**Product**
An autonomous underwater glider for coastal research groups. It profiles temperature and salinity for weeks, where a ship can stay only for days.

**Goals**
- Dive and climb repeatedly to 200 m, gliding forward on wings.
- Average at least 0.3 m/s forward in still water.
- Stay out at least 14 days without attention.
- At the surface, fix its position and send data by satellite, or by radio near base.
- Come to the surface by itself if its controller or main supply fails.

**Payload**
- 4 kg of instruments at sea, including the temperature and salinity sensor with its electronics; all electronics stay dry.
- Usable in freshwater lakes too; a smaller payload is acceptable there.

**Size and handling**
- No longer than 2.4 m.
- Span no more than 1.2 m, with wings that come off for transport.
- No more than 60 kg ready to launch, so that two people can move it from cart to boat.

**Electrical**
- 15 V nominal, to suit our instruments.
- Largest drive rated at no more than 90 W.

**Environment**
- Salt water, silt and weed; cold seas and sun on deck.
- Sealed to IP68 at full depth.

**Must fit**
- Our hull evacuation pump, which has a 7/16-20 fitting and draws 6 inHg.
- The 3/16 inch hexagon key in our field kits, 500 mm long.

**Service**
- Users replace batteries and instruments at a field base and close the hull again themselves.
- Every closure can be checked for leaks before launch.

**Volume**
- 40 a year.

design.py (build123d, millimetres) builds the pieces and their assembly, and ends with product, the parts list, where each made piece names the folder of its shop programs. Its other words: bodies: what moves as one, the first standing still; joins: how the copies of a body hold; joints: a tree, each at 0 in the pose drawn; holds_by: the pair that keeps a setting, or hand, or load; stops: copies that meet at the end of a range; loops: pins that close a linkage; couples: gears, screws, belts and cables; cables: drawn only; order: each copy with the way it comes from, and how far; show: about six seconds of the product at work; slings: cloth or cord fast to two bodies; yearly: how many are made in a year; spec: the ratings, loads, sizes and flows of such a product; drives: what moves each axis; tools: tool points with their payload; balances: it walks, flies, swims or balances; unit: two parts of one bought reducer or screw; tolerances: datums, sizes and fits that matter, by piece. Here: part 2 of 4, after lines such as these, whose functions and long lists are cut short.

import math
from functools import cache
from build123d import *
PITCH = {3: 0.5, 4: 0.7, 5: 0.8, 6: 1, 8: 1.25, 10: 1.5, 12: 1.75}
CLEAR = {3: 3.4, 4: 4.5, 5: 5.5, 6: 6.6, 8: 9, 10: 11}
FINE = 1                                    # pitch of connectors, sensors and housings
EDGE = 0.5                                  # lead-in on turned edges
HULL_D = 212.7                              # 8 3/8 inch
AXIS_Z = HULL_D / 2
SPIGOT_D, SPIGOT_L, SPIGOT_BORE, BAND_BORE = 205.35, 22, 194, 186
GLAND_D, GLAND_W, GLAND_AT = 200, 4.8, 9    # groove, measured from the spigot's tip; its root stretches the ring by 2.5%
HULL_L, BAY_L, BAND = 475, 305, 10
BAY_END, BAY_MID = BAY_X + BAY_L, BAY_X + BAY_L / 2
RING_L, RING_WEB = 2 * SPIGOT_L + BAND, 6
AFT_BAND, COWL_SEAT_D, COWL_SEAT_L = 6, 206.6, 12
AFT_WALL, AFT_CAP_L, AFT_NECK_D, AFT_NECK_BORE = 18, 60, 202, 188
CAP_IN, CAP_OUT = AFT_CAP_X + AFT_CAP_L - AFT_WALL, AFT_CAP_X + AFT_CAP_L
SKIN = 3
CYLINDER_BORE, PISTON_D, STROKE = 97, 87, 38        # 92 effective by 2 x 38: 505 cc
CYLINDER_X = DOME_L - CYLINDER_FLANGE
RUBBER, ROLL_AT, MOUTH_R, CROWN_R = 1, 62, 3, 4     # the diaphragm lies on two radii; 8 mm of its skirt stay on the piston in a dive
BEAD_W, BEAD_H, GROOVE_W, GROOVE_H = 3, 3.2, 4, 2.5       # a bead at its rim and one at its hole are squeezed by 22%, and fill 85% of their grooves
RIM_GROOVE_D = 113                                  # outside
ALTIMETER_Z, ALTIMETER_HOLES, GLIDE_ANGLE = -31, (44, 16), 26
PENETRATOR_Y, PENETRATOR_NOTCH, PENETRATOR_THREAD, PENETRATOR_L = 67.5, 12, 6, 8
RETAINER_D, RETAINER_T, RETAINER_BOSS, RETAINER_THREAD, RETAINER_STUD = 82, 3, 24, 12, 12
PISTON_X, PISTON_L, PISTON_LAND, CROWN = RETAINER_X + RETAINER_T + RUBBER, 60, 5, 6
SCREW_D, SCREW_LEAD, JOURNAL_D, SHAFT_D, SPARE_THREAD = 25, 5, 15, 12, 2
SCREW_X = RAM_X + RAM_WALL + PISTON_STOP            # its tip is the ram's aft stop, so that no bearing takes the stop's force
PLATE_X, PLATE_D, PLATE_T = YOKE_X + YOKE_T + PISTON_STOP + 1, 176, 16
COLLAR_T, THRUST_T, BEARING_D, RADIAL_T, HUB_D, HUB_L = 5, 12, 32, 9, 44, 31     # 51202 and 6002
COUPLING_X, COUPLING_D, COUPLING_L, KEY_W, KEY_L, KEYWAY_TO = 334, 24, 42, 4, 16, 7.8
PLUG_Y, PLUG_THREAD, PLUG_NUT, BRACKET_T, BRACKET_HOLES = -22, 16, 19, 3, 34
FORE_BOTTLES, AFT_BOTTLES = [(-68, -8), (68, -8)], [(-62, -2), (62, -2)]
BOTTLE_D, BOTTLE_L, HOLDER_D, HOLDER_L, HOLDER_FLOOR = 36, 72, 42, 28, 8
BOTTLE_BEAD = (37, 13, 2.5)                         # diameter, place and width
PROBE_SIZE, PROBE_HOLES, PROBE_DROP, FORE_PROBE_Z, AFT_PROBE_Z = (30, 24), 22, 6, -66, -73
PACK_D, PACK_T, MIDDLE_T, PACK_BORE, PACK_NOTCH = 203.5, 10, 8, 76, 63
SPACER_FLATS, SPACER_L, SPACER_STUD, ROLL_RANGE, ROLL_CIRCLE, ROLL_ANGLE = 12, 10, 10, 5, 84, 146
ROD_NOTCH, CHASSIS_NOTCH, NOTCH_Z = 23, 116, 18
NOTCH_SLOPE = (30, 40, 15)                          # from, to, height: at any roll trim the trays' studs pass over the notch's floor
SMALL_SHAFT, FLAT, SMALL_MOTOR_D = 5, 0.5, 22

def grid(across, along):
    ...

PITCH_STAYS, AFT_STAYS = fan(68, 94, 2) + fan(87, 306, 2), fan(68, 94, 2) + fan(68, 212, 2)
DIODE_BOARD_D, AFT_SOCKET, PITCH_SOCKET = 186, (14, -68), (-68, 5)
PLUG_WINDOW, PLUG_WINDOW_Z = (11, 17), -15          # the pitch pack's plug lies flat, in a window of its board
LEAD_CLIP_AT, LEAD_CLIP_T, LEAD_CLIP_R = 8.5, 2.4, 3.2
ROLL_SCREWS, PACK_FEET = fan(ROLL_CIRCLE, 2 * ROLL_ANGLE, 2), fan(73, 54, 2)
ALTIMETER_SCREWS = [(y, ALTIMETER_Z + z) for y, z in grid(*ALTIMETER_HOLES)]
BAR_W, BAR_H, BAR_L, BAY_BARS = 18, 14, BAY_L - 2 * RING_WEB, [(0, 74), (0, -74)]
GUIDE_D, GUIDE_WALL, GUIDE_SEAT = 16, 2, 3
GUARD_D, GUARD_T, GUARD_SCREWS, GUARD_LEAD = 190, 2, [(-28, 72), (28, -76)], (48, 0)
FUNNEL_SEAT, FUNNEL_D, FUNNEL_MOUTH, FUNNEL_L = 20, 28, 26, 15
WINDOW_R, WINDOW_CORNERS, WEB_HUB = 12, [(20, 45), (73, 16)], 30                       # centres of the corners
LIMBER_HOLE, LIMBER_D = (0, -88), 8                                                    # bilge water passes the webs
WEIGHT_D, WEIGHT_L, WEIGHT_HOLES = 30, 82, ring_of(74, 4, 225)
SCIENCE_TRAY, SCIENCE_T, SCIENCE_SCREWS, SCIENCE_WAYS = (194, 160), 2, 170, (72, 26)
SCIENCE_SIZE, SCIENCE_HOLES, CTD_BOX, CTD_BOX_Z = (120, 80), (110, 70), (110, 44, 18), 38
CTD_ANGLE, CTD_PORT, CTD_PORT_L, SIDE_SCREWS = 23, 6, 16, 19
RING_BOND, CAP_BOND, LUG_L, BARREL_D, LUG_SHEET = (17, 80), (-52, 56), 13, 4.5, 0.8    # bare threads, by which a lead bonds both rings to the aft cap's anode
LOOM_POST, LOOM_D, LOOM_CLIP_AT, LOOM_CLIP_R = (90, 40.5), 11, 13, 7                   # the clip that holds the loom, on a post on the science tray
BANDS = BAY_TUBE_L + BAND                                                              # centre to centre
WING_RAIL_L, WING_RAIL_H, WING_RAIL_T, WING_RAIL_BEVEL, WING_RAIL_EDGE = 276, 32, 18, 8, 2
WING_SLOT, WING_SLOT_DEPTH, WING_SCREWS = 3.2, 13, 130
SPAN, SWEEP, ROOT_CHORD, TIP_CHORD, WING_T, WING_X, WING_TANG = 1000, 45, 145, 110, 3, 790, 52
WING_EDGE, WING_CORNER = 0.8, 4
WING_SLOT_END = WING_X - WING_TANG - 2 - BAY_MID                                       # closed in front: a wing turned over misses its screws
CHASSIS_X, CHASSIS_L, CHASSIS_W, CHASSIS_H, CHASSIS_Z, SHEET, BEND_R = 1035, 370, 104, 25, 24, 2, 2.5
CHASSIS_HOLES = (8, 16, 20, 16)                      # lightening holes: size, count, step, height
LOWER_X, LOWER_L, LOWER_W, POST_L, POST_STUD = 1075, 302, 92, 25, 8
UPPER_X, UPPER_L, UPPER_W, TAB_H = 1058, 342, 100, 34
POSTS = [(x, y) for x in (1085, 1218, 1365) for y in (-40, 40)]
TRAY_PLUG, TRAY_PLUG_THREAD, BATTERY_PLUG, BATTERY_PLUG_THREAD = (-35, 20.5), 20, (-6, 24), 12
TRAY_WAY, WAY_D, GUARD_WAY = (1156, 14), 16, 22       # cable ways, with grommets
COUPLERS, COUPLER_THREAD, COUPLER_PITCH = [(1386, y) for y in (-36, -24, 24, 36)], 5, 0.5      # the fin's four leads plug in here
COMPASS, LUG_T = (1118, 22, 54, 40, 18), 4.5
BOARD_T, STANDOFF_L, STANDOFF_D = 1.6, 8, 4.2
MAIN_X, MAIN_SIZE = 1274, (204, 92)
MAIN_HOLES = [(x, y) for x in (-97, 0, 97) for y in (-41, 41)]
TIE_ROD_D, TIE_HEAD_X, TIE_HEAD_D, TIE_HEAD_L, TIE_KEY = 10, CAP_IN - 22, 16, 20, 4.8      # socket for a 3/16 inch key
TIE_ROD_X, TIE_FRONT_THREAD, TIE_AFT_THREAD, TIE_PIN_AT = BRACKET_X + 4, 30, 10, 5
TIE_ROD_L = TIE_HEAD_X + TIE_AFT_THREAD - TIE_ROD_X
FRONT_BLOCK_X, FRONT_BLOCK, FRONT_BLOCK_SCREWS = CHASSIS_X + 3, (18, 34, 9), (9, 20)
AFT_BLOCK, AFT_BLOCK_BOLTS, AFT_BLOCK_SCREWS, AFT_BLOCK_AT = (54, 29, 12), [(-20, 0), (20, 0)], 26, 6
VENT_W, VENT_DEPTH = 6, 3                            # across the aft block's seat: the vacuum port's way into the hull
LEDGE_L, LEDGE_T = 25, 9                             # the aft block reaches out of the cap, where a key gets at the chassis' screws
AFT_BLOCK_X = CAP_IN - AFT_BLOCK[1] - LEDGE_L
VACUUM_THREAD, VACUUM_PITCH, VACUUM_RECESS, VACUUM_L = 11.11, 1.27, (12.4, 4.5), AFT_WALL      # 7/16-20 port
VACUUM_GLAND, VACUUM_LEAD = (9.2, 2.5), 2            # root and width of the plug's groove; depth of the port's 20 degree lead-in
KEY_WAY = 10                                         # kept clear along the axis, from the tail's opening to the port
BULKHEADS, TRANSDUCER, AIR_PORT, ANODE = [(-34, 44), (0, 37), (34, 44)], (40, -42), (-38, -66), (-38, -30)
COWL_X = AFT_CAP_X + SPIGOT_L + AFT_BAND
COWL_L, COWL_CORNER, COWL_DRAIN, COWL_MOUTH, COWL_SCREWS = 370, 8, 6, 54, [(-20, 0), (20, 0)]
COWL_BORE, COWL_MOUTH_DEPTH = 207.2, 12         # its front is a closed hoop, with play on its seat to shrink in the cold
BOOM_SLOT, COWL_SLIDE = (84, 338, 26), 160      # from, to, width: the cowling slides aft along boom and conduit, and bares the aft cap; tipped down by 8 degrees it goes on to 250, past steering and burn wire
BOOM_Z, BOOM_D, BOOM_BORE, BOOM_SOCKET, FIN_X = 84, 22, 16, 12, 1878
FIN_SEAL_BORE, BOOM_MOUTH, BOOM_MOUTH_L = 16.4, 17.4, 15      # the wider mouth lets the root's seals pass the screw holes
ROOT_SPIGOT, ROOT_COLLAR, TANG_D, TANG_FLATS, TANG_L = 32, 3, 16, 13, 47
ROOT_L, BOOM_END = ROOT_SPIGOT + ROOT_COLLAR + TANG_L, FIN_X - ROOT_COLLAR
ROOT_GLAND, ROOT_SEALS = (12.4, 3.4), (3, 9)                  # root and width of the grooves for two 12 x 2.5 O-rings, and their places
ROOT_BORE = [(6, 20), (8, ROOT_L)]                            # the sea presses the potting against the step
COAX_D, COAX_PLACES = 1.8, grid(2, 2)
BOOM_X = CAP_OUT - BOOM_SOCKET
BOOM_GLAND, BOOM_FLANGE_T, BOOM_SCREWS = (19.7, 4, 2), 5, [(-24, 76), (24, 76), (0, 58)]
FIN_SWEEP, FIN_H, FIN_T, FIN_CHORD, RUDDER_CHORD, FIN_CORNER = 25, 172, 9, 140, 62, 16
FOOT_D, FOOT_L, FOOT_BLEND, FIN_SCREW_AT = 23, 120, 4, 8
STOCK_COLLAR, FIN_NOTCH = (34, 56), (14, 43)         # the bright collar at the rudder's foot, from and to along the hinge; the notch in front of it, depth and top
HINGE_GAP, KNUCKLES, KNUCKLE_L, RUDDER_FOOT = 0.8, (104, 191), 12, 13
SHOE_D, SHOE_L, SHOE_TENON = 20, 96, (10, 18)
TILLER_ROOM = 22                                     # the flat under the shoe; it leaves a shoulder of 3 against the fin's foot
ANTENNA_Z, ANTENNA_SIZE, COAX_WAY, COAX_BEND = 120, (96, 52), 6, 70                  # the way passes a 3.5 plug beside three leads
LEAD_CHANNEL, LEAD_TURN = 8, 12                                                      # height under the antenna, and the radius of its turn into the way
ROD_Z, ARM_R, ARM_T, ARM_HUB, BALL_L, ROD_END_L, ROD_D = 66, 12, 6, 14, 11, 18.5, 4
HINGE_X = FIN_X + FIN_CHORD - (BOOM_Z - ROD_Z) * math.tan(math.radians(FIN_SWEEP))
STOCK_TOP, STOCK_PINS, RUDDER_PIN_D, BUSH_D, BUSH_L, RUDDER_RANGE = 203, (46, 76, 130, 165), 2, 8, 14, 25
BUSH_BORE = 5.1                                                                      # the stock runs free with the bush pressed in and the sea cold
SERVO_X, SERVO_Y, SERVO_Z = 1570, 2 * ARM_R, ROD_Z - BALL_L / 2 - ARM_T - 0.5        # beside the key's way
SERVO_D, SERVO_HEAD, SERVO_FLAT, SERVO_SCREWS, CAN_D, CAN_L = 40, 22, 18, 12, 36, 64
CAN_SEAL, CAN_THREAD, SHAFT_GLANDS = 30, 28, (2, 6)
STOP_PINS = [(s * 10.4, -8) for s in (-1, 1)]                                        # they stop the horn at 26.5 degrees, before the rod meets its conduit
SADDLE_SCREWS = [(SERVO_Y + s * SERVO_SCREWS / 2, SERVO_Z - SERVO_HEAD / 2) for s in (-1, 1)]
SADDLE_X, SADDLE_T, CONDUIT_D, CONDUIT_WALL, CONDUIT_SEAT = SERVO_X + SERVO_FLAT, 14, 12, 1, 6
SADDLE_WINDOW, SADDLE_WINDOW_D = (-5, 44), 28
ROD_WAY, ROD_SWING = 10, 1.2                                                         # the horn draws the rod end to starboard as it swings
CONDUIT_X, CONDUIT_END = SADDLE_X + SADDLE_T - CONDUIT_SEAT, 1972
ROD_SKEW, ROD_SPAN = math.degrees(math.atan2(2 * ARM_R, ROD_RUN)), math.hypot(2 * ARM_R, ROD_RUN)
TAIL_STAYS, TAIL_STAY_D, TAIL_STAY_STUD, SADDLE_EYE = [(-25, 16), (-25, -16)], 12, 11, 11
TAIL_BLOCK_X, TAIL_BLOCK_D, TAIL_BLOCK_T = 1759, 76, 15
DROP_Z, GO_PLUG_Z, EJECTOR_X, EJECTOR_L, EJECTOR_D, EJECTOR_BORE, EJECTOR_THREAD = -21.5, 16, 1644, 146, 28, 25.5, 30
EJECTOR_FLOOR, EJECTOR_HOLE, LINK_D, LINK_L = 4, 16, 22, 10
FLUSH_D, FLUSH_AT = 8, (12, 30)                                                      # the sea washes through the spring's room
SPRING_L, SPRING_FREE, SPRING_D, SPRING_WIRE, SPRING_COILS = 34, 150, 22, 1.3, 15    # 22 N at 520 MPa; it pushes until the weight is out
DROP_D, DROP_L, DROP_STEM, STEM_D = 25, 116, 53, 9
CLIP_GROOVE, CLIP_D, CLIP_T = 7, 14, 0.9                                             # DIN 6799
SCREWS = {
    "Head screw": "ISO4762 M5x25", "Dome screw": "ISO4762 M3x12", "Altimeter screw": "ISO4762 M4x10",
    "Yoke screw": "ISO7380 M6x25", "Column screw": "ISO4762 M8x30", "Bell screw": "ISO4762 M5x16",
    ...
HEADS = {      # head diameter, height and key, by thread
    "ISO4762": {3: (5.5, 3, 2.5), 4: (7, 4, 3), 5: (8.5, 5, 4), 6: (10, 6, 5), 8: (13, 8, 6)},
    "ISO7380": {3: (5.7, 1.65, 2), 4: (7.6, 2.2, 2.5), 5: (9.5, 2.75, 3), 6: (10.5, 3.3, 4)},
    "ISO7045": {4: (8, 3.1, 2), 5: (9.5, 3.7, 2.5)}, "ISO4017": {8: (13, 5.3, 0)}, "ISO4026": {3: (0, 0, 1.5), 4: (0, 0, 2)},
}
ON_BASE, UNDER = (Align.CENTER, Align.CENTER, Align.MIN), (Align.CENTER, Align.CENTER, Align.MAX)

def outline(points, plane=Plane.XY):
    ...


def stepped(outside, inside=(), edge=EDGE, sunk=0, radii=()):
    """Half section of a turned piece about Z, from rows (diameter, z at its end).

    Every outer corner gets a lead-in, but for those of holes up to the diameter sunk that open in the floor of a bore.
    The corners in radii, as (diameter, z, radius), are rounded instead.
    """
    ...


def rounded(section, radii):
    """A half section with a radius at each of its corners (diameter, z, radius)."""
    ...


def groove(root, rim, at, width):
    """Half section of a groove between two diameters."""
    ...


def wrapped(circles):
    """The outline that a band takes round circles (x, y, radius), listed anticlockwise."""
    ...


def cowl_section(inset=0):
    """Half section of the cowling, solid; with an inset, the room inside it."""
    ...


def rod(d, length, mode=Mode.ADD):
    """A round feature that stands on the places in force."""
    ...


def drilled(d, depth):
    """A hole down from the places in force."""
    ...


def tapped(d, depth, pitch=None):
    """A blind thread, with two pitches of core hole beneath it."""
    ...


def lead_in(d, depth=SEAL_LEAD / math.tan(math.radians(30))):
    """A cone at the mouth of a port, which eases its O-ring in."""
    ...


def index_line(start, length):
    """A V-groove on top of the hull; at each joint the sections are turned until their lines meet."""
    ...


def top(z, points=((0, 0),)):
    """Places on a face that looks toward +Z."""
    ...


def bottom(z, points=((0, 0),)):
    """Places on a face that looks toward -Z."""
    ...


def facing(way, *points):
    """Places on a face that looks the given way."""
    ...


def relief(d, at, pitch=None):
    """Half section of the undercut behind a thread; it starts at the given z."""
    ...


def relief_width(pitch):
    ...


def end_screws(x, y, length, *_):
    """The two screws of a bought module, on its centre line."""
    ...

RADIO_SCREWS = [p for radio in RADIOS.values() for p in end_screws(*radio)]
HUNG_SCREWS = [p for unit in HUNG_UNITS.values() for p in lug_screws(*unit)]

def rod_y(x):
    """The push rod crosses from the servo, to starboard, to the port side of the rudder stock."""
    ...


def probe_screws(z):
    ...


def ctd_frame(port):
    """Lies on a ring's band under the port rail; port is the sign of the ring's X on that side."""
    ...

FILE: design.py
def bay_ring(port, centre):
    """A ring with a spigot to each side of its band, and a web at its outer end, z = 0; centre is the rows of the web's middle hole."""
    corners = [(y, -z) for y, z in WINDOW_CORNERS] + WINDOW_CORNERS[::-1]
    with BuildPart() as ring:
        revolve(stepped([(SPIGOT_D, SPIGOT_L), (HULL_D, SPIGOT_L + BAND), (SPIGOT_D, RING_L)],
                        [*centre, (BAND_BORE, SPIGOT_L + BAND), (SPIGOT_BORE, RING_L)], sunk=centre[0][0]), Axis.Z)
        for at in (GLAND_AT, RING_L - GLAND_AT - GLAND_W):
            revolve(groove(GLAND_D, HULL_D, at, GLAND_W), Axis.Z, mode=Mode.SUBTRACT)
        with BuildSketch() as windows:
            with PolarLocations(0, 2):
                add(wrapped([(*p, WINDOW_R) for p in corners]))
            Circle(WEB_HUB / 2, mode=Mode.SUBTRACT)
            fillet([v for v in windows.vertices() if math.hypot(v.X, v.Y) < WEB_HUB / 2 + 0.1 and abs(v.Y) > 1], WINDOW_R)
        extrude(amount=RING_WEB, mode=Mode.SUBTRACT)
        for places, d in ((BAY_BARS, CLEAR[8]), (WEIGHT_HOLES, CLEAR[6]), ([LIMBER_HOLE], LIMBER_D), ([(port * RING_BOND[0], RING_BOND[1])], 4)):
            with bottom(0, places):
                drilled(d, RING_WEB)
        for s in (-1, 1):
            with facing((s, 0, 0), *[(s * AXIS_Z, j * SIDE_SCREWS / 2, RING_L / 2) for j in (-1, 1)]):
                tapped(4, 9)
        with Locations(ctd_frame(port)), GridLocations(0, SIDE_SCREWS, 1, 2):
            tapped(4, 9)
        index_line(SPIGOT_L, BAND)
    return ring.part


def make_front_ring():
    with BuildPart() as ring:
        add(bay_ring(-1, [(GUIDE_D - 2 * GUIDE_WALL, RING_WEB - GUIDE_SEAT), (GUIDE_D + 0.2, RING_WEB)]))
        with bottom(0, GUARD_SCREWS):
            drilled(5, RING_WEB)
        with Locations(ctd_frame(-1)):
            drilled(CTD_PORT, CTD_PORT_L)
            lead_in(CTD_PORT)
    return ring.part


def make_aft_ring():
    with BuildPart() as ring:
        add(bay_ring(1, [(FUNNEL_SEAT, RING_WEB)]))
        with bottom(0, ROLL_SCREWS + PACK_FEET):
            drilled(SPACER_STUD, RING_WEB)
    return ring.part


def make_rod_funnel():
    """Lifts the tie rod's tip out of the aft pack's notches and into the guide tube, whose end it holds."""
    bore = GUIDE_D - 2 * GUIDE_WALL
    with BuildPart() as funnel:
        revolve(stepped([(FUNNEL_SEAT + 0.08, RING_WEB), (FUNNEL_D, FUNNEL_L)], [(GUIDE_D + 0.2, GUIDE_SEAT), (bore, FUNNEL_L)], edge=0.3, sunk=bore), Axis.Z)
        with top(FUNNEL_L):
            Cone(bore / 2, FUNNEL_MOUTH / 2, FUNNEL_L - GUIDE_SEAT - 1, align=UNDER, mode=Mode.SUBTRACT)
    return funnel.part


def make_bay_bar():
    with BuildPart() as bar:
        Box(BAR_W, BAR_H, BAR_L, align=ON_BASE)
        for end in (top(BAR_L), bottom(0)):
            with end:
                tapped(8, 17)
        with facing((1, 0, 0), *[(BAR_W / 2, 0, (BAR_L + s * SCIENCE_SCREWS) / 2) for s in (-1, 1)]):
            tapped(4, 9)
    return bar.part


def make_guide_tube():
    with BuildPart() as tube:
        with BuildSketch():
            Circle(GUIDE_D / 2)
            Circle(GUIDE_D / 2 - GUIDE_WALL, mode=Mode.SUBTRACT)
        extrude(amount=BAR_L + 2 * GUIDE_SEAT - 0.4)
    return tube.part


def make_guard_plate():
    with BuildPart() as plate:
        with BuildSketch():
            Circle(GUARD_D / 2)
            for places, d in (([(0, 0)], 14), ([(PLUG_Y, 0), GUARD_LEAD], GUARD_WAY), (GUARD_SCREWS, CLEAR[5]), (WEIGHT_HOLES, 12)):
                with Locations(*places):
                    Circle(d / 2, mode=Mode.SUBTRACT)
            with Locations(*[(0, math.copysign(abs(z) + 15, z)) for _, z in BAY_BARS]):      # notches round the bars' screws
                SlotCenterToCenter(30, 16, rotation=90, mode=Mode.SUBTRACT)
        extrude(amount=GUARD_T)
    return plate.part


def make_weight_bar():
    """A pound of ballast, which comes out for a pound of payload."""
    with BuildPart() as bar:
        revolve(stepped([(WEIGHT_D, WEIGHT_L)], edge=1), Axis.Z)
        with bottom(0):
            tapped(6, 14)
    return bar.part


def make_science_tray():
    with BuildPart() as tray:
        with BuildSketch():
            RectangleRounded(*SCIENCE_TRAY, 6)
            for places, d in ((grid(SCIENCE_SCREWS, 2 * BAY_BARS[0][1]) + [(LOOM_POST[0], -LOOM_POST[1])], CLEAR[4]), (grid(*SCIENCE_HOLES), STANDOFF_D),
                              (end_screws(0, -CTD_BOX_Z, CTD_BOX[0] - 20), CLEAR[3]), ([(s * SCIENCE_WAYS[0], -SCIENCE_WAYS[1]) for s in (-1, 1)], WAY_D)):
                with Locations(*places):
                    Circle(d / 2, mode=Mode.SUBTRACT)
        extrude(amount=SCIENCE_T)
    return tray.part


def make_wing_rail():
    """The port rail; X aft along the hull, Z outward from the hull's skin."""
    half, seat = WING_RAIL_L / 2, WING_RAIL_T - WING_SLOT_DEPTH
    with BuildPart() as rail:
        with top(-2):
            Box(WING_RAIL_L, WING_RAIL_H, WING_RAIL_T + 2, align=ON_BASE)
        chamfer(rail.edges().filter_by(Axis.Y).group_by(Axis.Z)[-1], WING_RAIL_BEVEL)
        for s in (-1, 1):
            y = s * WING_RAIL_H / 2
            extrude(outline([(y, WING_RAIL_T), (y - s * WING_RAIL_EDGE, WING_RAIL_T), (y, WING_RAIL_T - WING_RAIL_EDGE)], Plane.YZ), half, both=True, mode=Mode.SUBTRACT)
        with top(-AXIS_Z):
            Cylinder(AXIS_Z, WING_RAIL_L, rotation=(0, 90, 0), mode=Mode.SUBTRACT)
        with BuildSketch(Plane.XY.offset(seat)), Locations((WING_SLOT_END + half, 0)):
            SlotOverall(WING_RAIL_L, WING_SLOT)
        extrude(amount=WING_SLOT_DEPTH, mode=Mode.SUBTRACT)
        with top(WING_RAIL_T, grid(BANDS, SIDE_SCREWS)):
            drilled(CLEAR[4], WING_RAIL_T + 2)
            drilled(7.6, 6)
        with facing((0, 1, 0), *[(s * WING_SCREWS / 2, WING_RAIL_H / 2, seat + WING_SLOT_DEPTH / 2) for s in (-1, 1)]):
            drilled(CLEAR[4], WING_RAIL_H / 2)
            drilled(4, WING_RAIL_H)
    return rail.part


def make_starboard_wing_rail():
    with BuildPart() as rail:
        mirror(make_wing_rail(), Plane.YZ)
    return rail.part


def make_wing():
    """Origin at the root's leading edge."""
    reach, tang = SPAN / 2 - AXIS_Z - WING_RAIL_T, WING_SLOT_DEPTH - 0.1
    lead = reach * math.tan(math.radians(SWEEP))
    with BuildPart() as wing:
        with BuildSketch(Plane.XY.offset(-WING_T / 2)) as plan:
            Polygon((-WING_TANG, -tang), (ROOT_CHORD, -tang), (ROOT_CHORD, 0), (lead + TIP_CHORD, reach), (lead, reach), (0, 0), (-WING_TANG, 0), align=None)
            fillet(plan.vertices(), WING_CORNER)
        extrude(amount=WING_T)
        chamfer(wing.edges().filter_by(Axis.Z, reverse=True), WING_EDGE)
        with top(WING_T / 2, [(BAY_MID - WING_X + s * WING_SCREWS / 2, -WING_SLOT_DEPTH / 2) for s in (-1, 1)]):
            drilled(4.1, WING_T)
    return wing.part


# ================================================================ aft chassis
def make_aft_cap():
    inner, band = AFT_CAP_L - AFT_WALL, SPIGOT_L + AFT_BAND
    with BuildPart() as cap:
        revolve(stepped([(SPIGOT_D, SPIGOT_L), (HULL_D, band), (COWL_SEAT_D, band + COWL_SEAT_L), (AFT_NECK_D, AFT_CAP_L)],
                        [(SPIGOT_BORE, band), (AFT_NECK_BORE, inner), (0, AFT_CAP_L)]), Axis.Z)
        revolve(groove(GLAND_D, HULL_D, GLAND_AT, GLAND_W), Axis.Z, mode=Mode.SUBTRACT)
        for places, d, depth in (([(0, 0)], VACUUM_THREAD, AFT_WALL), ([(0, 0)], *VACUUM_RECESS), ([(0, BOOM_Z)], BOOM_D, BOOM_SOCKET + 1),
                                 ([(0, BOOM_Z)], 14, AFT_WALL), (BULKHEADS, 12, AFT_WALL), ([TRANSDUCER, AIR_PORT], 10, AFT_WALL)):
            with top(AFT_CAP_L, places):
                drilled(d, depth)
        with top(AFT_CAP_L):
            lead_in(VACUUM_RECESS[0], VACUUM_LEAD)
        with top(AFT_CAP_L, [(0, BOOM_Z)]):
            lead_in(BOOM_D)
        for face, d, depth in ((top(AFT_CAP_L, BOOM_SCREWS + [ANODE]), 5, 12.5), (top(AFT_CAP_L, TAIL_STAYS), 8, TAIL_STAY_STUD + 1), (bottom(inner, AFT_BLOCK_BOLTS), 6, 13),
                               (bottom(inner, AFT_BOTTLES), 5, 10), (bottom(inner, [CAP_BOND]), 4, 7), (bottom(inner, probe_screws(AFT_PROBE_Z)), 3, 6)):
            with face:
                tapped(d, depth)
        index_line(SPIGOT_L, AFT_BAND)
    return cap.part


PLUG_SOCKET_L = 6


def make_vacuum_plug():
    """The tie rod's key fits its socket."""
    root, width = VACUUM_GLAND
    with BuildPart() as plug:
        revolve(stepped([(VACUUM_THREAD, VACUUM_L - VACUUM_LEAD), (VACUUM_RECESS[0] - 0.2, VACUUM_L), (17, VACUUM_L + 9)], edge=0.25), Axis.Z)
        revolve(groove(root, 13, VACUUM_L - VACUUM_LEAD - width, width), Axis.Z, mode=Mode.SUBTRACT)
        chamfer([plug.edges().sort_by(Axis.Z)[k] for k in (0, -1)], EDGE)
        with BuildSketch(Plane.XY.offset(VACUUM_L + 2)):
            Circle(10)
            RegularPolygon(7, 6, major_radius=False, mode=Mode.SUBTRACT)
        extrude(amount=7, mode=Mode.SUBTRACT)
        with BuildSketch(Plane.XY.offset(VACUUM_L + 9)):
            RegularPolygon(TIE_KEY / 2, 6, major_radius=False)
        extrude(amount=-PLUG_SOCKET_L, mode=Mode.SUBTRACT)
        with top(VACUUM_L + 9):             # room for the broach's chips
            drilled(TIE_KEY, PLUG_SOCKET_L + 2)
    return plug.part


def block_screws():
    """Where the chassis is screwed to the front and the aft tie-rod block."""
    across, along = FRONT_BLOCK_SCREWS
    return ([(FRONT_BLOCK_X + FRONT_BLOCK[1] / 2 + x, y) for x, y in grid(along, across)],
            [(AFT_BLOCK_X + AFT_BLOCK_AT, s * AFT_BLOCK_SCREWS / 2) for s in (-1, 1)])


def make_chassis():
    """A channel; X is the vehicle's x from the chassis' front edge."""
    size, count, step, height = CHASSIS_HOLES
    with BuildPart() as chassis:
        with BuildSketch(Plane.YZ):
            RectangleRounded(CHASSIS_W, 2 * CHASSIS_H + 20, BEND_R + SHEET, align=(Align.CENTER, Align.MIN))
            with Locations((0, SHEET)):
                RectangleRounded(CHASSIS_W - 2 * SHEET, 3 * CHASSIS_H + 20, BEND_R, align=(Align.CENTER, Align.MIN), mode=Mode.SUBTRACT)
            Rectangle(CHASSIS_W, CHASSIS_H, align=(Align.CENTER, Align.MIN), mode=Mode.INTERSECT)
        extrude(amount=CHASSIS_L)
        with BuildSketch(Plane.XZ), Locations((CHASSIS_L / 2, height)), GridLocations(step, 0, count, 1):
            Circle(size / 2)
        extrude(amount=CHASSIS_W, both=True, mode=Mode.SUBTRACT)
        for places, d in chassis_holes():
            with top(SHEET, [(x - CHASSIS_X, y) for x, y in places]):
                drilled(d, SHEET)
    return chassis.part


def chassis_holes():
    front, aft = block_screws()
    return [(front, CLEAR[3]), (aft, CLEAR[4]), (POSTS, CLEAR[4]), (RADIO_SCREWS, 8), (HUNG_SCREWS, CLEAR[3]),
            ([(x, 0) for x in (1124, 1152)], 22)]


def make_lower_tray():
    with BuildPart() as tray:
        with BuildSketch():
            RectangleRounded(LOWER_L, LOWER_W, 4, align=(Align.MIN, Align.CENTER))
            for places, d in ((POSTS, CLEAR[4]), (RADIO_SCREWS, CLEAR[3]), (HUNG_SCREWS, 7)):
                with Locations(*[(x - LOWER_X, y) for x, y in places]):
                    Circle(d / 2, mode=Mode.SUBTRACT)
        extrude(amount=SHEET)
    return tray.part


def upper_tray_holes():
    return [(POSTS, CLEAR[4]), ([(MAIN_X + x, y) for x, y in MAIN_HOLES], STANDOFF_D), (end_screws(*COMPASS), CLEAR[3]), ([TRAY_WAY], WAY_D),
            (COUPLERS, COUPLER_THREAD + 0.3), (block_screws()[1], 9)]


def make_upper_tray():
    """Its front edge is bent up to carry the harness and battery connectors."""
    corner = (Align.MIN, Align.MIN)
    with BuildPart() as tray:
        with BuildSketch(Plane.XZ):
            RectangleRounded(UPPER_L + 20, TAB_H + 20, BEND_R + SHEET, align=corner)
            with Locations((SHEET, SHEET)):
                RectangleRounded(UPPER_L + 30, TAB_H + 30, BEND_R, align=corner, mode=Mode.SUBTRACT)
            Rectangle(UPPER_L, TAB_H, align=corner, mode=Mode.INTERSECT)
        extrude(amount=UPPER_W / 2, both=True)
        for places, d in upper_tray_holes():
            with top(SHEET, [(x - UPPER_X, y) for x, y in places]):
                drilled(d, SHEET)
        for place, thread in ((TRAY_PLUG, TRAY_PLUG_THREAD), (BATTERY_PLUG, BATTERY_PLUG_THREAD)):
            with facing((-1, 0, 0), (0, *place)):
                drilled(thread + 0.3, SHEET)
    return tray.part


def make_front_block():
    width, length, drop = FRONT_BLOCK
    across, along = FRONT_BLOCK_SCREWS
    with BuildPart() as block:
        with BuildSketch():
            Circle(drop)
            Rectangle(width, CHASSIS_Z, align=(Align.CENTER, Align.MIN))
            Circle(TIE_ROD_D / 2 + 0.15, mode=Mode.SUBTRACT)
        extrude(amount=length)
        with facing((0, 1, 0), *[(y, CHASSIS_Z, length / 2 + x) for x, y in grid(along, across)]):
            tapped(3, 10)
    return block.part


def make_aft_block():
    """Takes the pull of the tie rod's head into the aft cap."""
    width, body, drop = AFT_BLOCK
    length = LEDGE_L + body
    with BuildPart() as block:
        with BuildSketch(), Locations((0, -drop)):
            RectangleRounded(width, CHASSIS_Z + drop, 3, align=(Align.CENTER, Align.MIN))
        extrude(amount=length)
        with top(0, [(0, CHASSIS_Z - LEDGE_T)]):
            Box(width, CHASSIS_Z + drop, LEDGE_L, align=(Align.CENTER, Align.MAX, Align.MIN), mode=Mode.SUBTRACT)
        with top(length):
            drilled(TIE_ROD_D + 0.3, body)
            drilled(TIE_HEAD_D + 1, CAP_IN - TIE_HEAD_X)
            Box(VENT_W, 4 * CHASSIS_Z, VENT_DEPTH, align=UNDER, mode=Mode.SUBTRACT)
        with top(length, AFT_BLOCK_BOLTS):
            drilled(CLEAR[6], body)
        with facing((0, 1, 0), *[(s * AFT_BLOCK_SCREWS / 2, CHASSIS_Z, AFT_BLOCK_AT) for s in (-1, 1)]):
            drilled(4, LEDGE_T)
    return block.part


def make_tie_rod():
    with BuildPart() as tie:
        revolve(stepped([(TIE_ROD_D, TIE_ROD_L)], edge=1), Axis.Z)
        with facing((1, 0, 0), (TIE_ROD_D / 2, 0, TIE_ROD_L - TIE_AFT_THREAD + TIE_PIN_AT)):
            drilled(3, TIE_ROD_D)
    return tie.part


def make_tie_rod_head():
    with BuildPart() as head:
        revolve(stepped([(TIE_HEAD_D, TIE_HEAD_L)]), Axis.Z)
        with bottom(0):
            tapped(TIE_ROD_D, TIE_AFT_THREAD + 0.5)
        with facing((1, 0, 0), (TIE_HEAD_D / 2, 0, TIE_PIN_AT)):
            drilled(3, TIE_HEAD_D)
        with BuildSketch():
            RegularPolygon(TIE_KEY / 2, 6, major_radius=False)
        extrude(amount=TIE_HEAD_L, mode=Mode.SUBTRACT)
    return head.part


def board(size, holes):
    with BuildPart() as bare:
        with BuildSketch():
            RectangleRounded(*size, 2)
            with Locations(*holes):
                Circle(1.6, mode=Mode.SUBTRACT)
        extrude(amount=BOARD_T)
    return bare.part


def make_main_board():
    return board(MAIN_SIZE, MAIN_HOLES)


def make_science_board():
    return board(SCIENCE_SIZE, grid(*SCIENCE_HOLES))


def diode_board(stays, *cutouts):
    """Lies on a pack's aft plate, under the stays' screws; the sticks' tabs are soldered into it."""
    with BuildPart() as bare:
        with BuildSketch() as plan:
            Circle(DIODE_BOARD_D / 2)
            add(cutouts, mode=Mode.SUBTRACT)
            fillet([v for v in plan.vertices() if v.Y > 1], 2)
            with Locations(*stays):
                Circle(CLEAR[4] / 2, mode=Mode.SUBTRACT)
        extrude(amount=BOARD_T)
    return bare.part


def above(z, width):
    """All that lies above a height, within a width."""
    return outline([(-width / 2, z), (width / 2, z), (width / 2, HULL_D), (-width / 2, HULL_D)])


def make_pitch_diode_board():
    window = (Pos(PITCH_SOCKET[0], PLUG_WINDOW_Z) * RectangleRounded(*PLUG_WINDOW, 1)).face()
    return diode_board(PITCH_STAYS, Face(Wire.make_circle(PACK_BORE / 2 + 1)), above(0, PACK_NOTCH + 2), window)


def make_aft_diode_board():
    return diode_board(AFT_STAYS, Face(Wire.make_circle(ROD_NOTCH / 2 + 1)), above(0, ROD_NOTCH + 2), above(NOTCH_SLOPE[2] - 1, CHASSIS_NOTCH + 2), above(48, HULL_D))


def make_leak_probe():
    return board(PROBE_SIZE, probe_screws(PROBE_DROP))


# ================================================================ tail
COWL_SLOT = Pos(sum(BOOM_SLOT[:2]) / 2, 0) * RectangleRounded(BOOM_SLOT[1] - BOOM_SLOT[0], BOOM_SLOT[2], 7)


def cowl_mouth():
    """The tail's opening, with a lobe for the drop weight and an ear for each screw."""
    with BuildSketch() as mouth:
        Circle(COWL_MOUTH / 2)
        with Locations(*[(y + math.copysign(10, y), z) for y, z in COWL_SCREWS]):
            SlotCenterToCenter(20, 12, mode=Mode.SUBTRACT)
        fillet([v for v in mouth.vertices() if v.Y and math.hypot(v.X, v.Y) > COWL_MOUTH / 2 - 0.1], 3.5)
        with Locations((0, DROP_Z)):
            Circle(EJECTOR_D / 2 + 1.5)
    return mouth.sketch


def make_cowling():
    """Flooded."""
    mouth = cowl_mouth()
    with BuildPart() as cowling:
        revolve(cowl_section(), Axis.Z)
        revolve(cowl_section(SKIN), Axis.Z, mode=Mode.SUBTRACT)
        with bottom(0):                     # bored, because the inside of the moulding touches no mould
            drilled(COWL_BORE, COWL_SEAT_L + 1)
        extrude(Pos(0, 0, COWL_L) * mouth, -COWL_MOUTH_DEPTH, mode=Mode.SUBTRACT)
        with top(COWL_L, COWL_SCREWS):
            drilled(CLEAR[5], 2 * SKIN)
        above = Plane((0, 45, 0), x_dir=(0, 0, 1), z_dir=(0, 1, 0))
        with BuildSketch(above):
            add(COWL_SLOT)
        extrude(amount=AXIS_Z, mode=Mode.SUBTRACT)
        with facing((0, -1, 0), (0, -AXIS_Z - 2, CAP_OUT + 10 - COWL_X)):    # drain
            drilled(COWL_DRAIN, 10)
    return cowling.part


def make_boom():
    """Its screw holes are drilled from the flange's, after welding, so that the fin stands upright."""
    length = BOOM_END - BOOM_X
    with BuildPart() as boom:
        revolve(stepped([(BOOM_D - 0.06, BOOM_SOCKET), (BOOM_D, length)],
                        [(BOOM_BORE, length - ROOT_SPIGOT - 2), (FIN_SEAL_BORE, length - BOOM_MOUTH_L), (BOOM_MOUTH, length)]), Axis.Z)
        with top(length - BOOM_MOUTH_L):                  # lead-in for the seals
            Cone(FIN_SEAL_BORE / 2, BOOM_MOUTH / 2, 2, align=UNDER, mode=Mode.SUBTRACT)
        revolve(groove(BOOM_GLAND[0], BOOM_D + 1, *BOOM_GLAND[1:]), Axis.Z, mode=Mode.SUBTRACT)
        with facing((1, 0, 0), (BOOM_D / 2, 0, length - FIN_SCREW_AT)):
            drilled(4.2, BOOM_D)
    return boom.part


def make_fin_root():
    """Closes the boom, and so the hull, and carries the fin on its tang. Seals and potting lie ahead of the screws, so no printed wall holds back the sea."""
    root, width = ROOT_GLAND
    with BuildPart() as plug:
        revolve(stepped([(FIN_SEAL_BORE - 0.1, ROOT_SPIGOT - BOOM_MOUTH_L + 1), (BOOM_MOUTH - 0.06, ROOT_SPIGOT), (BOOM_D, ROOT_SPIGOT + ROOT_COLLAR), (TANG_D, ROOT_L)],
                        ROOT_BORE, edge=0.4, sunk=ROOT_BORE[0][0]), Axis.Z)
        for at in ROOT_SEALS:
            revolve(groove(root, BOOM_D, at, width), Axis.Z, mode=Mode.SUBTRACT)
        with top(ROOT_L, [(0, s * (TANG_FLATS + TANG_D) / 2) for s in (-1, 1)]):
            Box(TANG_D, TANG_D, TANG_L, align=UNDER, mode=Mode.SUBTRACT)
        with facing((1, 0, 0), (BOOM_D / 2, 0, ROOT_SPIGOT - FIN_SCREW_AT)):
            drilled(4, BOOM_D)
    return plug.part


def make_boom_flange():
    port, starboard, low = [(y, z - BOOM_Z) for y, z in BOOM_SCREWS]
    with BuildPart() as flange:
        extrude(wrapped([(*low, 8), (*starboard, 8), (0, 0, 17), (*port, 8)]), BOOM_FLANGE_T)
        with top(BOOM_FLANGE_T):
            drilled(BOOM_D + 0.2, BOOM_FLANGE_T)
        with top(BOOM_FLANGE_T, [port, starboard, low]):
            drilled(CLEAR[5], BOOM_FLANGE_T)
    return flange.part


LEAN = math.tan(math.radians(FIN_SWEEP))
HINGE = Pos(HINGE_X - FIN_X, 0, ROD_Z - BOOM_Z) * Rot(0, FIN_SWEEP, 0)      # Z up the rudder's hinge, seen from the boom's end
BUSH_SEAT = HINGE * Pos(0, 0, BALL_L / 2 + ARM_T + 0.5)
RUDDER_PINS = [HINGE * Pos(0, -FIN_T / 2, at) * Rot(-90, 0, 0) for at in STOCK_PINS]
ALONG_X = Rot(0, 90, 0)


def blade(front, back, foot, corner):
    """Side view of a swept blade between two chord places, with one round top corner."""
    side = outline([(front + foot * LEAN, foot), (back + foot * LEAN, foot), (back + FIN_H * LEAN, FIN_H), (front + FIN_H * LEAN, FIN_H)], Plane.XZ)
    return side.fillet_2d(FIN_CORNER, [side.vertices().group_by(Axis.Z)[-1].sort_by(Axis.X)[corner]])

def make_fin():
    """Origin at the boom's end."""
    back = FIN_CHORD - (FIN_T / 2 + HINGE_GAP) / math.cos(math.radians(FIN_SWEEP))
    lug = (CONDUIT_END - FIN_X - CONDUIT_SEAT, rod_y(CONDUIT_END), ROD_Z - BOOM_Z)
    with BuildPart() as fin:
        extrude(blade(2, back, 0, 0), FIN_T / 2, both=True)
        trailing = max(fin.faces(), key=lambda f: f.normal_at().dot(Vector(1, 0, -LEAN)))
        fillet([e for e in fin.edges().filter_by(Axis.Y, reverse=True) if e not in trailing.edges() and e.center().Z > 1], FIN_T / 2 - 1)
        with Locations((FOOT_L, 0, 0)):               # room for the shoe
            Box(40, FOOT_D, SHOE_D + 1, align=(Align.MIN, Align.CENTER, Align.CENTER), mode=Mode.SUBTRACT)
        with Locations(HINGE * Pos(0, 0, FIN_NOTCH[1])):
            Box(2 * FIN_NOTCH[0], FOOT_D, FIN_NOTCH[1], align=UNDER, mode=Mode.SUBTRACT)
        revolve(ALONG_X * stepped([(FOOT_D, FOOT_L)]), Axis.X)
        on_foot = lambda p: abs(math.hypot(p.Y, p.Z) - FOOT_D / 2) < 0.01 and 0 < p.Z and 1 < p.X < FOOT_L - 1 and abs(p.Y) < FIN_T
        fillet([e for e in fin.edges() if on_foot(e @ 0.5)], FOOT_BLEND)
        with BuildSketch(Plane.YZ):                   # the root's tang is bedded in epoxy here
            Circle(TANG_D / 2 + 0.2)
            Rectangle(FOOT_D, TANG_FLATS + 0.4, mode=Mode.INTERSECT)
        extrude(amount=TANG_L + 0.5, mode=Mode.SUBTRACT)
        with Locations(*[HINGE * Pos(0, 0, s) for s in KNUCKLES]):
            Cylinder(FIN_T / 2, KNUCKLE_L)
            Box(FIN_T, FIN_T, KNUCKLE_L, align=(Align.MAX, Align.CENTER, Align.CENTER))
            Cylinder(SMALL_SHAFT / 2 + 0.15, KNUCKLE_L, mode=Mode.SUBTRACT)
        with Locations(Pos(*lug) * ALONG_X):          # carries the conduit's aft end
            rod(CONDUIT_D + 4.5, CONDUIT_SEAT + 3)
            with Locations((ROD_Z - BOOM_Z + 9, -lug[1] / 2)):
                rod(CONDUIT_D, CONDUIT_SEAT + 3)
            rod(CONDUIT_D + 0.6, CONDUIT_SEAT + 0.4, Mode.SUBTRACT)
            rod(CONDUIT_D - 2, CONDUIT_SEAT + 3, Mode.SUBTRACT)
        with Locations(Pos(FOOT_L, 0, 0) * ALONG_X):
            Box(SHOE_TENON[0] + 0.3, SHOE_TENON[0] + 0.3, SHOE_TENON[1] + 1, align=UNDER, mode=Mode.SUBTRACT)
        with Locations((antenna_front() - 1, 0, ANTENNA_Z)):      # the antenna is potted into this pocket
            Box(FIN_CHORD, BOARD_T + 0.6, ANTENNA_SIZE[1] + 0.6, align=(Align.MIN, Align.CENTER, Align.CENTER), mode=Mode.SUBTRACT)
        way = coax_way()
        sweep(Face(Wire.make_circle(COAX_WAY / 2, Plane(way @ 0, z_dir=way % 0))), way, mode=Mode.SUBTRACT)
        extrude(lead_channel(), COAX_WAY / 2, both=True, mode=Mode.SUBTRACT)
    return fin.part


def lead_channel():
    """Side view of the channel under the antenna's pocket. The leads are fed in from the fin's back, and draw the antenna in after them."""
    roof = ANTENNA_Z - ANTENNA_SIZE[1] / 2 + 1
    floor = roof - 1 - LEAD_CHANNEL
    low, wall = floor - LEAD_TURN, COAX_BEND + COAX_WAY / 2 / math.cos(math.radians(FIN_SWEEP))
    corners = [(x + z * LEAN, z) for x, z in ((wall, floor), (FIN_CHORD, floor), (FIN_CHORD, roof), (COAX_BEND, roof), (COAX_BEND, low), (wall, low))]
    return rounded(outline(corners, Plane.XZ), [(2 * corners[0][0], floor, LEAD_TURN)])


def antenna_front():
    return (ANTENNA_Z + ANTENNA_SIZE[1] / 2) * LEAN + 10


def coax_way():
    """From the root's tang, round one bend and up to the antenna."""
    rise, bend = ANTENNA_Z - ANTENNA_SIZE[1] / 2 + 2, Vector(COAX_BEND, 0, 0)
    slope = Vector(LEAN, 0, 1).normalized()
    return Wire([Edge.make_line((TANG_L, 0, 0), bend - (16, 0, 0)), Edge.make_tangent_arc(bend - (16, 0, 0), (1, 0, 0), bend + slope * 16),
                 Edge.make_line(bend + slope * 16, bend + (rise * LEAN, 0, rise))])


def make_rudder():
    """In the fin's frame. Its round nose turns behind the fin's flat back."""
    with BuildPart() as rudder:
        extrude(blade(FIN_CHORD - 10, FIN_CHORD + RUDDER_CHORD, RUDDER_FOOT, -1), FIN_T / 2, both=True)
        leading = min(rudder.faces(), key=lambda f: f.normal_at().dot(Vector(1, 0, -LEAN)))
        fillet([e for e in rudder.edges().filter_by(Axis.Y, reverse=True) if e not in leading.edges() and e.center().Z > RUDDER_FOOT + 1], FIN_T / 2 - 1)
        with BuildSketch(Plane(HINGE)):
            Rectangle(30, 2 * FIN_T, align=(Align.MAX, Align.CENTER))
            Circle(FIN_T / 2, mode=Mode.SUBTRACT)
        extrude(amount=1.5 * FIN_H, mode=Mode.SUBTRACT)
        with Locations(*[HINGE * Pos(0, 0, s) for s in KNUCKLES]):
            Box(FIN_T + 2 * HINGE_GAP, 2 * FIN_T, KNUCKLE_L + 0.6, mode=Mode.SUBTRACT)
        with Locations(HINGE):
            Box(FIN_T + 2 * HINGE_GAP, 2 * FIN_T, STOCK_COLLAR[1], align=ON_BASE, mode=Mode.SUBTRACT)
        with Locations(HINGE):
            rod(SMALL_SHAFT + 0.2, STOCK_TOP + 0.5, Mode.SUBTRACT)
        with Locations(*RUDDER_PINS[1:]):
            rod(RUDDER_PIN_D, FIN_T, Mode.SUBTRACT)
    return rudder.part


def make_rudder_shoe():
    """The dark bar under the rudder, in the fin's frame: it carries the stock's bush and guards the rudder's foot."""
    with BuildPart() as shoe:
        with Locations(Pos(FOOT_L, 0, 0) * ALONG_X):
            rod(SHOE_D, SHOE_L)
        fillet(shoe.edges().sort_by(Axis.X)[-1], 7)
        with Locations(Pos(FOOT_L, 0, 0) * ALONG_X):
            Box(SHOE_TENON[0], SHOE_TENON[0], SHOE_TENON[1], align=UNDER)
        with Locations((FOOT_L + SHOE_L - 4, 0, 5)):
            Sphere(5.5)
        with BuildPart(mode=Mode.SUBTRACT), Locations(BUSH_SEAT):      # flat for the tiller
            Box(TILLER_ROOM, 2 * SHOE_D, 20, align=UNDER)
        with Locations(BUSH_SEAT):
            rod(BUSH_D, BUSH_L, Mode.SUBTRACT)
            rod(SMALL_SHAFT + 0.6, 2 * BUSH_L, Mode.SUBTRACT)
    return shoe.part


def make_rudder_bush():
    with BuildPart() as bush:
        revolve(stepped([(BUSH_D + 0.08, BUSH_L)], [(BUSH_BORE, BUSH_L)], edge=0.3), Axis.Z)
    return bush.part


def make_rudder_collar():
    """Pinned to the stock; the rudder's nose stands on it."""
    start, end = STOCK_COLLAR
    with BuildPart() as collar:
        revolve(stepped([(FIN_T, end - start)], [(SMALL_SHAFT, end - start)], edge=0.4), Axis.Z)
        with facing((0, 1, 0), (0, FIN_T / 2, STOCK_PINS[0] - start)):
            drilled(RUDDER_PIN_D, FIN_T)
    return collar.part


def make_rudder_stock():
    length = STOCK_TOP - BALL_L / 2
    with BuildPart() as stock:
        revolve(stepped([(SMALL_SHAFT - 0.04, length)], edge=0.4), Axis.Z)
        with top(0, [(0, SMALL_SHAFT - FLAT)]):       # flat for the tiller's set screw
            Box(SMALL_SHAFT, SMALL_SHAFT, ARM_T, align=ON_BASE, mode=Mode.SUBTRACT)
        with facing((0, 1, 0), *[(0, SMALL_SHAFT / 2, at - BALL_L / 2) for at in STOCK_PINS]):
            drilled(RUDDER_PIN_D, SMALL_SHAFT)
    return stock.part


def make_steering_arm():
    """Servo horn and tiller are the same piece; the arm points along Y."""
    with BuildPart() as arm:
        extrude(wrapped([(0, 0, ARM_HUB / 2), (0, ARM_R, 4)]), ARM_T)
        for y, d in ((0, SMALL_SHAFT), (ARM_R, 3)):
            with top(ARM_T, [(0, y)]):
                drilled(d, ARM_T)
        with facing((0, -1, 0), (0, -ARM_HUB / 2, ARM_T / 2)):
            drilled(3, ARM_HUB / 2)
    return arm.part


PUSH_ROD_THREAD = 7
PUSH_ROD_L = ROD_SPAN - 2 * (ROD_END_L - PUSH_ROD_THREAD)


def make_push_rod():
    with BuildPart() as push:
        revolve(stepped([(3, PUSH_ROD_THREAD + 2), (ROD_D, PUSH_ROD_L - PUSH_ROD_THREAD - 2), (3, PUSH_ROD_L)], edge=0.4), Axis.Z)
    return push.part


def make_conduit():
    with BuildPart() as conduit:
        with BuildSketch():
            Circle(CONDUIT_D / 2)
            Circle(CONDUIT_D / 2 - CONDUIT_WALL, mode=Mode.SUBTRACT)
        extrude(amount=CONDUIT_END - CONDUIT_X)
    return conduit.part


def make_steering_head():
    """Z points down from its top face. Two O-rings seal the shaft."""
    land, end = SERVO_HEAD + 7, SERVO_HEAD + 16
    with BuildPart() as head:
        revolve(stepped([(SERVO_D, SERVO_HEAD), (CAN_SEAL - 0.06, land), (CAN_THREAD, end)], [(SMALL_SHAFT, SERVO_HEAD), (SMALL_MOTOR_D + 0.5, end)], edge=0.4, sunk=SMALL_SHAFT), Axis.Z)
        revolve(groove(CAN_SEAL - 2.3, CAN_SEAL + 1, SERVO_HEAD + 2.5, 2), Axis.Z, mode=Mode.SUBTRACT)
        revolve(relief(CAN_THREAD, land, FINE), Axis.Z, mode=Mode.SUBTRACT)
        for at in SHAFT_GLANDS:
            revolve(groove(SMALL_SHAFT - 1, SMALL_SHAFT + 2.4, at, 2), Axis.Z, mode=Mode.SUBTRACT)
        with top(SERVO_HEAD):
            tapped(12, 9.5, FINE)
        with top(0, [(SERVO_FLAT + 5, 0)]):
            Box(10, SERVO_D, SERVO_HEAD, align=ON_BASE, mode=Mode.SUBTRACT)
        with facing((1, 0, 0), *[(SERVO_FLAT, s * SERVO_SCREWS / 2, SERVO_HEAD / 2) for s in (-1, 1)]):
            tapped(4, 8)
        with bottom(0, [(x, -y) for x, y in STOP_PINS]):
            drilled(3, 7)
    return head.part


def make_steering_can():
    with BuildPart() as can:
        revolve(stepped([(CAN_D, CAN_L)], [(CAN_SEAL, 8), (CAN_THREAD, 17), (CAN_THREAD - FINE, CAN_L - 6), (PENETRATOR_THREAD, CAN_L)], edge=0.4, sunk=PENETRATOR_THREAD), Axis.Z)
    return can.part


def make_steering_saddle():
    """Sits on the tail stays and reaches over the key's way, under the boom; it carries the servo and the conduit's front end."""
    upper, lower = TAIL_STAYS
    conduit = [(rod_y(CONDUIT_X), ROD_Z)]
    with BuildPart() as saddle:
        with BuildSketch() as plan:
            add(wrapped([(*upper, SADDLE_EYE), (SERVO_Y + 8, SADDLE_SCREWS[0][1] - 4, 8), (11, ROD_Z, 10), (-9, ROD_Z, 10)]))
            with Locations((upper[0], 0)):
                SlotCenterToCenter(upper[1] - lower[1], 2 * SADDLE_EYE, rotation=90)
            fillet(plan.vertices().sort_by_distance((0, 0, 0))[0], 7)
        extrude(amount=SADDLE_T)
        for places, d, depth in ((TAIL_STAYS, TAIL_STAY_D + 0.1, SADDLE_T), (SADDLE_SCREWS, CLEAR[4], SADDLE_T), ([(0, BOOM_Z)], BOOM_D + 0.1, SADDLE_T),
                                 ([(y + ROD_SWING, z) for y, z in conduit], ROD_WAY, SADDLE_T), (conduit, CONDUIT_D + 0.6, CONDUIT_SEAT + 0.4), ([SADDLE_WINDOW], SADDLE_WINDOW_D, SADDLE_T)):
            with top(SADDLE_T, places):
                drilled(d, depth)
        with facing((-1, 0, 0), *[(y - SADDLE_EYE, z, SADDLE_T / 2) for y, z in TAIL_STAYS]):
            drilled(4, SADDLE_EYE)
    return saddle.part


def make_tail_stay():
    length = TAIL_STAY_STUD + TAIL_BLOCK_X - CAP_OUT
    with BuildPart() as stay:
        revolve(stepped([(8, TAIL_STAY_STUD), (TAIL_STAY_D, length)], edge=0.8), Axis.Z)
        revolve(relief(8, TAIL_STAY_STUD - relief_width(PITCH[8])), Axis.Z, mode=Mode.SUBTRACT)
        with top(length):
            tapped(6, 13)
    return stay.part


def make_tail_block():
    with BuildPart() as block:
        extrude(wrapped([(0, 0, TAIL_BLOCK_D / 2), (0, DROP_Z, EJECTOR_THREAD / 2 + 5)]), TAIL_BLOCK_T)
        for places, d in (([(0, 0)], KEY_WAY), ([(0, DROP_Z)], EJECTOR_THREAD), ([(0, GO_PLUG_Z)], 12), (TAIL_STAYS, CLEAR[6]), (COWL_SCREWS, 5)):
            with top(TAIL_BLOCK_T, places):
                drilled(d, TAIL_BLOCK_T)
    return block.part


def make_ejection_tube():
    """When the burn wire's link has fallen apart, the weight's stem and clip pass through the hole in its floor."""
    start = TAIL_BLOCK_X - EJECTOR_X
    collar = start + TAIL_BLOCK_T
    with BuildPart() as tube:
        revolve(stepped([(EJECTOR_D, start), (EJECTOR_THREAD, collar), (EJECTOR_THREAD + 3, collar + 3), (EJECTOR_D, EJECTOR_L)],
                        [(EJECTOR_HOLE, EJECTOR_FLOOR), (EJECTOR_BORE, EJECTOR_L)], edge=0.4, sunk=EJECTOR_HOLE), Axis.Z)
        revolve(relief(EJECTOR_THREAD, collar - relief_width(FINE), FINE), Axis.Z, mode=Mode.SUBTRACT)
        with facing((1, 0, 0), *[(EJECTOR_D / 2, 0, z) for z in FLUSH_AT]):
            drilled(FLUSH_D, EJECTOR_D)
    return tube.part


CLIP_AT = DROP_STEM - SPRING_L - EJECTOR_FLOOR - LINK_L - CLIP_T - 0.05


def make_drop_weight():
    end = DROP_STEM + DROP_L - DROP_D / 2
    with BuildPart() as weight:
        with BuildSketch(Plane.XZ):
            with BuildLine():
                Polyline((0, end + DROP_D / 2), (0, 0), (STEM_D / 2 - EDGE, 0), (STEM_D / 2, EDGE), (STEM_D / 2, DROP_STEM),
                         (DROP_D / 2 - EDGE, DROP_STEM), (DROP_D / 2, DROP_STEM + EDGE), (DROP_D / 2, end))
                CenterArc((0, end), DROP_D / 2, 0, 90)
            make_face()
        revolve(axis=Axis.Z)
        revolve(groove(CLIP_GROOVE, DROP_D, CLIP_AT, CLIP_T + 0.05), Axis.Z, mode=Mode.SUBTRACT)
    return weight.part


def make_ejection_spring():
    with BuildPart() as spring:
        revolve(groove(SPRING_D - 2 * SPRING_WIRE, SPRING_D, 0, SPRING_L), Axis.Z)
    return spring.part


# ================================================================ bought parts
def turned(outside, inside=()):
    """A bought part that is round all over."""
    with BuildPart() as part:
        revolve(stepped(outside, inside, edge=0.3), Axis.Z)
    return part.part


@cache
def screw(name):
    kind, size = SCREWS[name].split(" M")
    d, length = map(int, size.split("x"))
    head, high, key = HEADS[kind][d]
    with BuildPart() as part:
        revolve(outline([(0, -length), (0.38 * d, -length), (d / 2, 0.12 * d - length), (d / 2, 0), (0, 0)], Plane.XZ), Axis.Z)
        if kind == "ISO4017":
            with BuildSketch():
                RegularPolygon(head / 2, 6, major_radius=False)
            extrude(amount=high)
        elif head:
            rod(head, high)
            fillet(part.edges().sort_by(Axis.Z)[-1], 0.1 * d if kind == "ISO4762" else 0.85 * min(high, head / 4))
        if key:
            with BuildSketch(Plane.XY.offset(high)):
                RegularPolygon(key / 2, 6, major_radius=False)
            extrude(amount=-(0.55 * high or 0.4 * d), mode=Mode.SUBTRACT)
    return part.part


@cache
def o_ring(bore, cord):
    with BuildPart() as ring:
        Torus((bore + cord) / 2, cord / 2)
    return ring.part


@cache
def sleeve(bore, outside, length):
    """Bearing rings, washers and standoffs."""
    with BuildPart() as ring:
        revolve(groove(bore, outside, 0, length), Axis.Z)
    return ring.part


@cache
def grommet(hole):
    """For 2 mm sheet, which lies on z = 0; its small lip is pushed through from below."""
    with BuildPart() as ring:
        revolve(Pos(0, 0, -1) * stepped([(hole + 3, 1), (hole, 1 + SHEET), (hole + 1.2, 2 + SHEET)], [(hole - 2.5, 2 + SHEET)], edge=0.4), Axis.Z)
    return ring.part


def make_penetrator():
    with BuildPart() as penetrator:
        revolve(stepped([(PENETRATOR_THREAD, PENETRATOR_L), (10, 22), (6, 24)], edge=0.3), Axis.Z)
        with BuildSketch(Plane.XY.offset(PENETRATOR_L + 1)):
            RegularPolygon(5.05, 6, major_radius=False, rotation=30)
        extrude(amount=6)
        with top(24):
            drilled(4, 24)
    return penetrator.part


def make_lead_potting():
    """Fills the fin root's bore round the four coaxial leads."""
    with BuildPart() as potting:
        revolve(stepped(ROOT_BORE, edge=0), Axis.Z)
        with top(ROOT_L, COAX_PLACES):
            drilled(COAX_D, ROOT_L)
    return potting.part


def p_clip(bore, radius, at):
    """Its loop lies toward +X."""
    with BuildPart() as clip:
        with top(0, [(-4.5, 0)]):
            Box(at + 4.5, 9, LEAD_CLIP_T, align=(Align.MIN, Align.CENTER, Align.MIN))
        with Locations(Pos(at, 0, radius + 0.1) * Rot(90, 0, 0)):
            Cylinder(radius, 9)
            Cylinder(bore / 2, 9, mode=Mode.SUBTRACT)
        with top(LEAD_CLIP_T):
            drilled(CLEAR[4], LEAD_CLIP_T)
    return clip.part


def make_bond_lug():
    """A ring terminal; its barrel, crimped shut, points along +Y."""
    with BuildPart() as lug:
        with BuildSketch():
            Circle(4)
            Rectangle(3, LUG_L - 1, align=(Align.CENTER, Align.MIN))
            Circle(2.15, mode=Mode.SUBTRACT)
        extrude(amount=LUG_SHEET)
        with facing((0, 1, 0), (0, LUG_L - 7, BARREL_D / 2 + 0.1)):
            rod(BARREL_D, 7)
    return lug.part


def make_hose_clamp():
    """An ear clamp, drawn shut."""
    with BuildPart() as clamp:
        with BuildSketch():
            Circle(5)
            RectangleRounded(5, 7.5, 0.8, align=(Align.CENTER, Align.MIN))
            Circle(4.3, mode=Mode.SUBTRACT)
        extrude(amount=7)
    return clamp.part


def hex_nut(thread, flats, height=4):
    with BuildPart() as nut:
        with BuildSketch():
            RegularPolygon(flats / 2, 6, major_radius=False)
            Circle(thread / 2, mode=Mode.SUBTRACT)
        extrude(amount=height)
    return nut.part


def make_bottle():
    bead, at, width = BOTTLE_BEAD
    with BuildPart() as bottle:
        revolve(stepped([(BOTTLE_D, BOTTLE_L - 16), (24, BOTTLE_L - 12), (28, BOTTLE_L)]), Axis.Z)
        revolve(outline([(BOTTLE_D / 2, at), (bead / 2, at + 1), (bead / 2, at + width - 0.5), (BOTTLE_D / 2, at + width)], Plane.XZ), Axis.Z)
    return bottle.part


def make_stay_stud():
    with BuildPart() as stud:
        Cylinder(2, 30, align=UNDER)
    return stud.part


def make_diaphragm():
    """Top-hat rolling diaphragm at mid-stroke, with its beads unsqueezed; z = 0 is the cylinder's front face."""
    wall, skirt, crown = CYLINDER_BORE / 2, PISTON_D / 2, PISTON_X - CYLINDER_X
    mean, fold, play = (wall + skirt) / 2, (wall - skirt) / 2, (GROOVE_W - BEAD_W) / 2
    hole, rim = RETAINER_BOSS / 2 + play, RIM_GROOVE_D / 2 - play
    with BuildPart() as diaphragm:
        with BuildSketch(Plane.XZ):
            with BuildLine():
                FilletPolyline((skirt, ROLL_AT), (skirt, crown), (hole, crown), radius=CROWN_R)
                Line((hole, crown), (hole, crown - RUBBER))
                FilletPolyline((hole, crown - RUBBER), (skirt + RUBBER, crown - RUBBER), (skirt + RUBBER, ROLL_AT), radius=CROWN_R + RUBBER)
                CenterArc((mean, ROLL_AT), fold - RUBBER, 0, 180)
                FilletPolyline((wall - RUBBER, ROLL_AT), (wall - RUBBER, 0), (rim, 0), radius=MOUTH_R + RUBBER)
                Line((rim, 0), (rim, RUBBER))
                FilletPolyline((rim, RUBBER), (wall, RUBBER), (wall, ROLL_AT), radius=MOUTH_R)
                CenterArc((mean, ROLL_AT), fold, 0, 180)
            make_face()
            for at, face in ((hole + BEAD_W / 2, crown - RUBBER), (rim - BEAD_W / 2, 0)):
                with Locations((at, face)):
                    Rectangle(BEAD_W, BEAD_H - BEAD_W / 2, align=(Align.CENTER, Align.MIN))
                with Locations((at, face + BEAD_H - BEAD_W / 2)):
                    Circle(BEAD_W / 2)
        revolve(axis=Axis.Z)
    return diaphragm.part


def make_altimeter():
    """Z forward from the cylinder head. It looks straight down in a dive."""
    with BuildPart() as altimeter:
        with top(0, [(0, ALTIMETER_Z)]):
            Box(ALTIMETER_HOLES[0] + 10, ALTIMETER_HOLES[1] + 10, 4, align=ON_BASE)
        with Locations(Pos(0, ALTIMETER_Z + 1, 20.5) * Rot(90 - GLIDE_ANGLE, 0, 0)):
            Cylinder(17, 22)
        with top(4, [(0, ALTIMETER_Z)]):
            Box(24, 16, 10, align=ON_BASE)
        with top(4, ALTIMETER_SCREWS):
            drilled(CLEAR[4], 4)
    return altimeter.part


def key_at(z, width=KEY_W - 0.02, mode=Mode.ADD):
    """A DIN 6885 key on the +X side of a 12 mm shaft."""
    with BuildSketch(Plane.YZ.offset(SHAFT_D / 2 - 2.5), mode=Mode.PRIVATE) as plan, Locations((0, z)):
        SlotOverall(KEY_L + width - KEY_W, width, rotation=90)
    extrude(plan.sketch, KEY_W, mode=mode)


def make_key():
    with BuildPart() as key:
        key_at(0)
    return key.part


def make_ball_screw():
    shoulder, seat = PLATE_X - COLLAR_T - SCREW_X, PLATE_X + HUB_L + 6 - SCREW_X
    with BuildPart() as ball_screw:
        revolve(stepped([(SCREW_D, shoulder), (JOURNAL_D, seat), (SHAFT_D - 0.02, seat + 21)], edge=0.3), Axis.Z)
        key_at(COUPLING_X + 10 - SCREW_X, KEY_W, Mode.SUBTRACT)
    return ball_screw.part
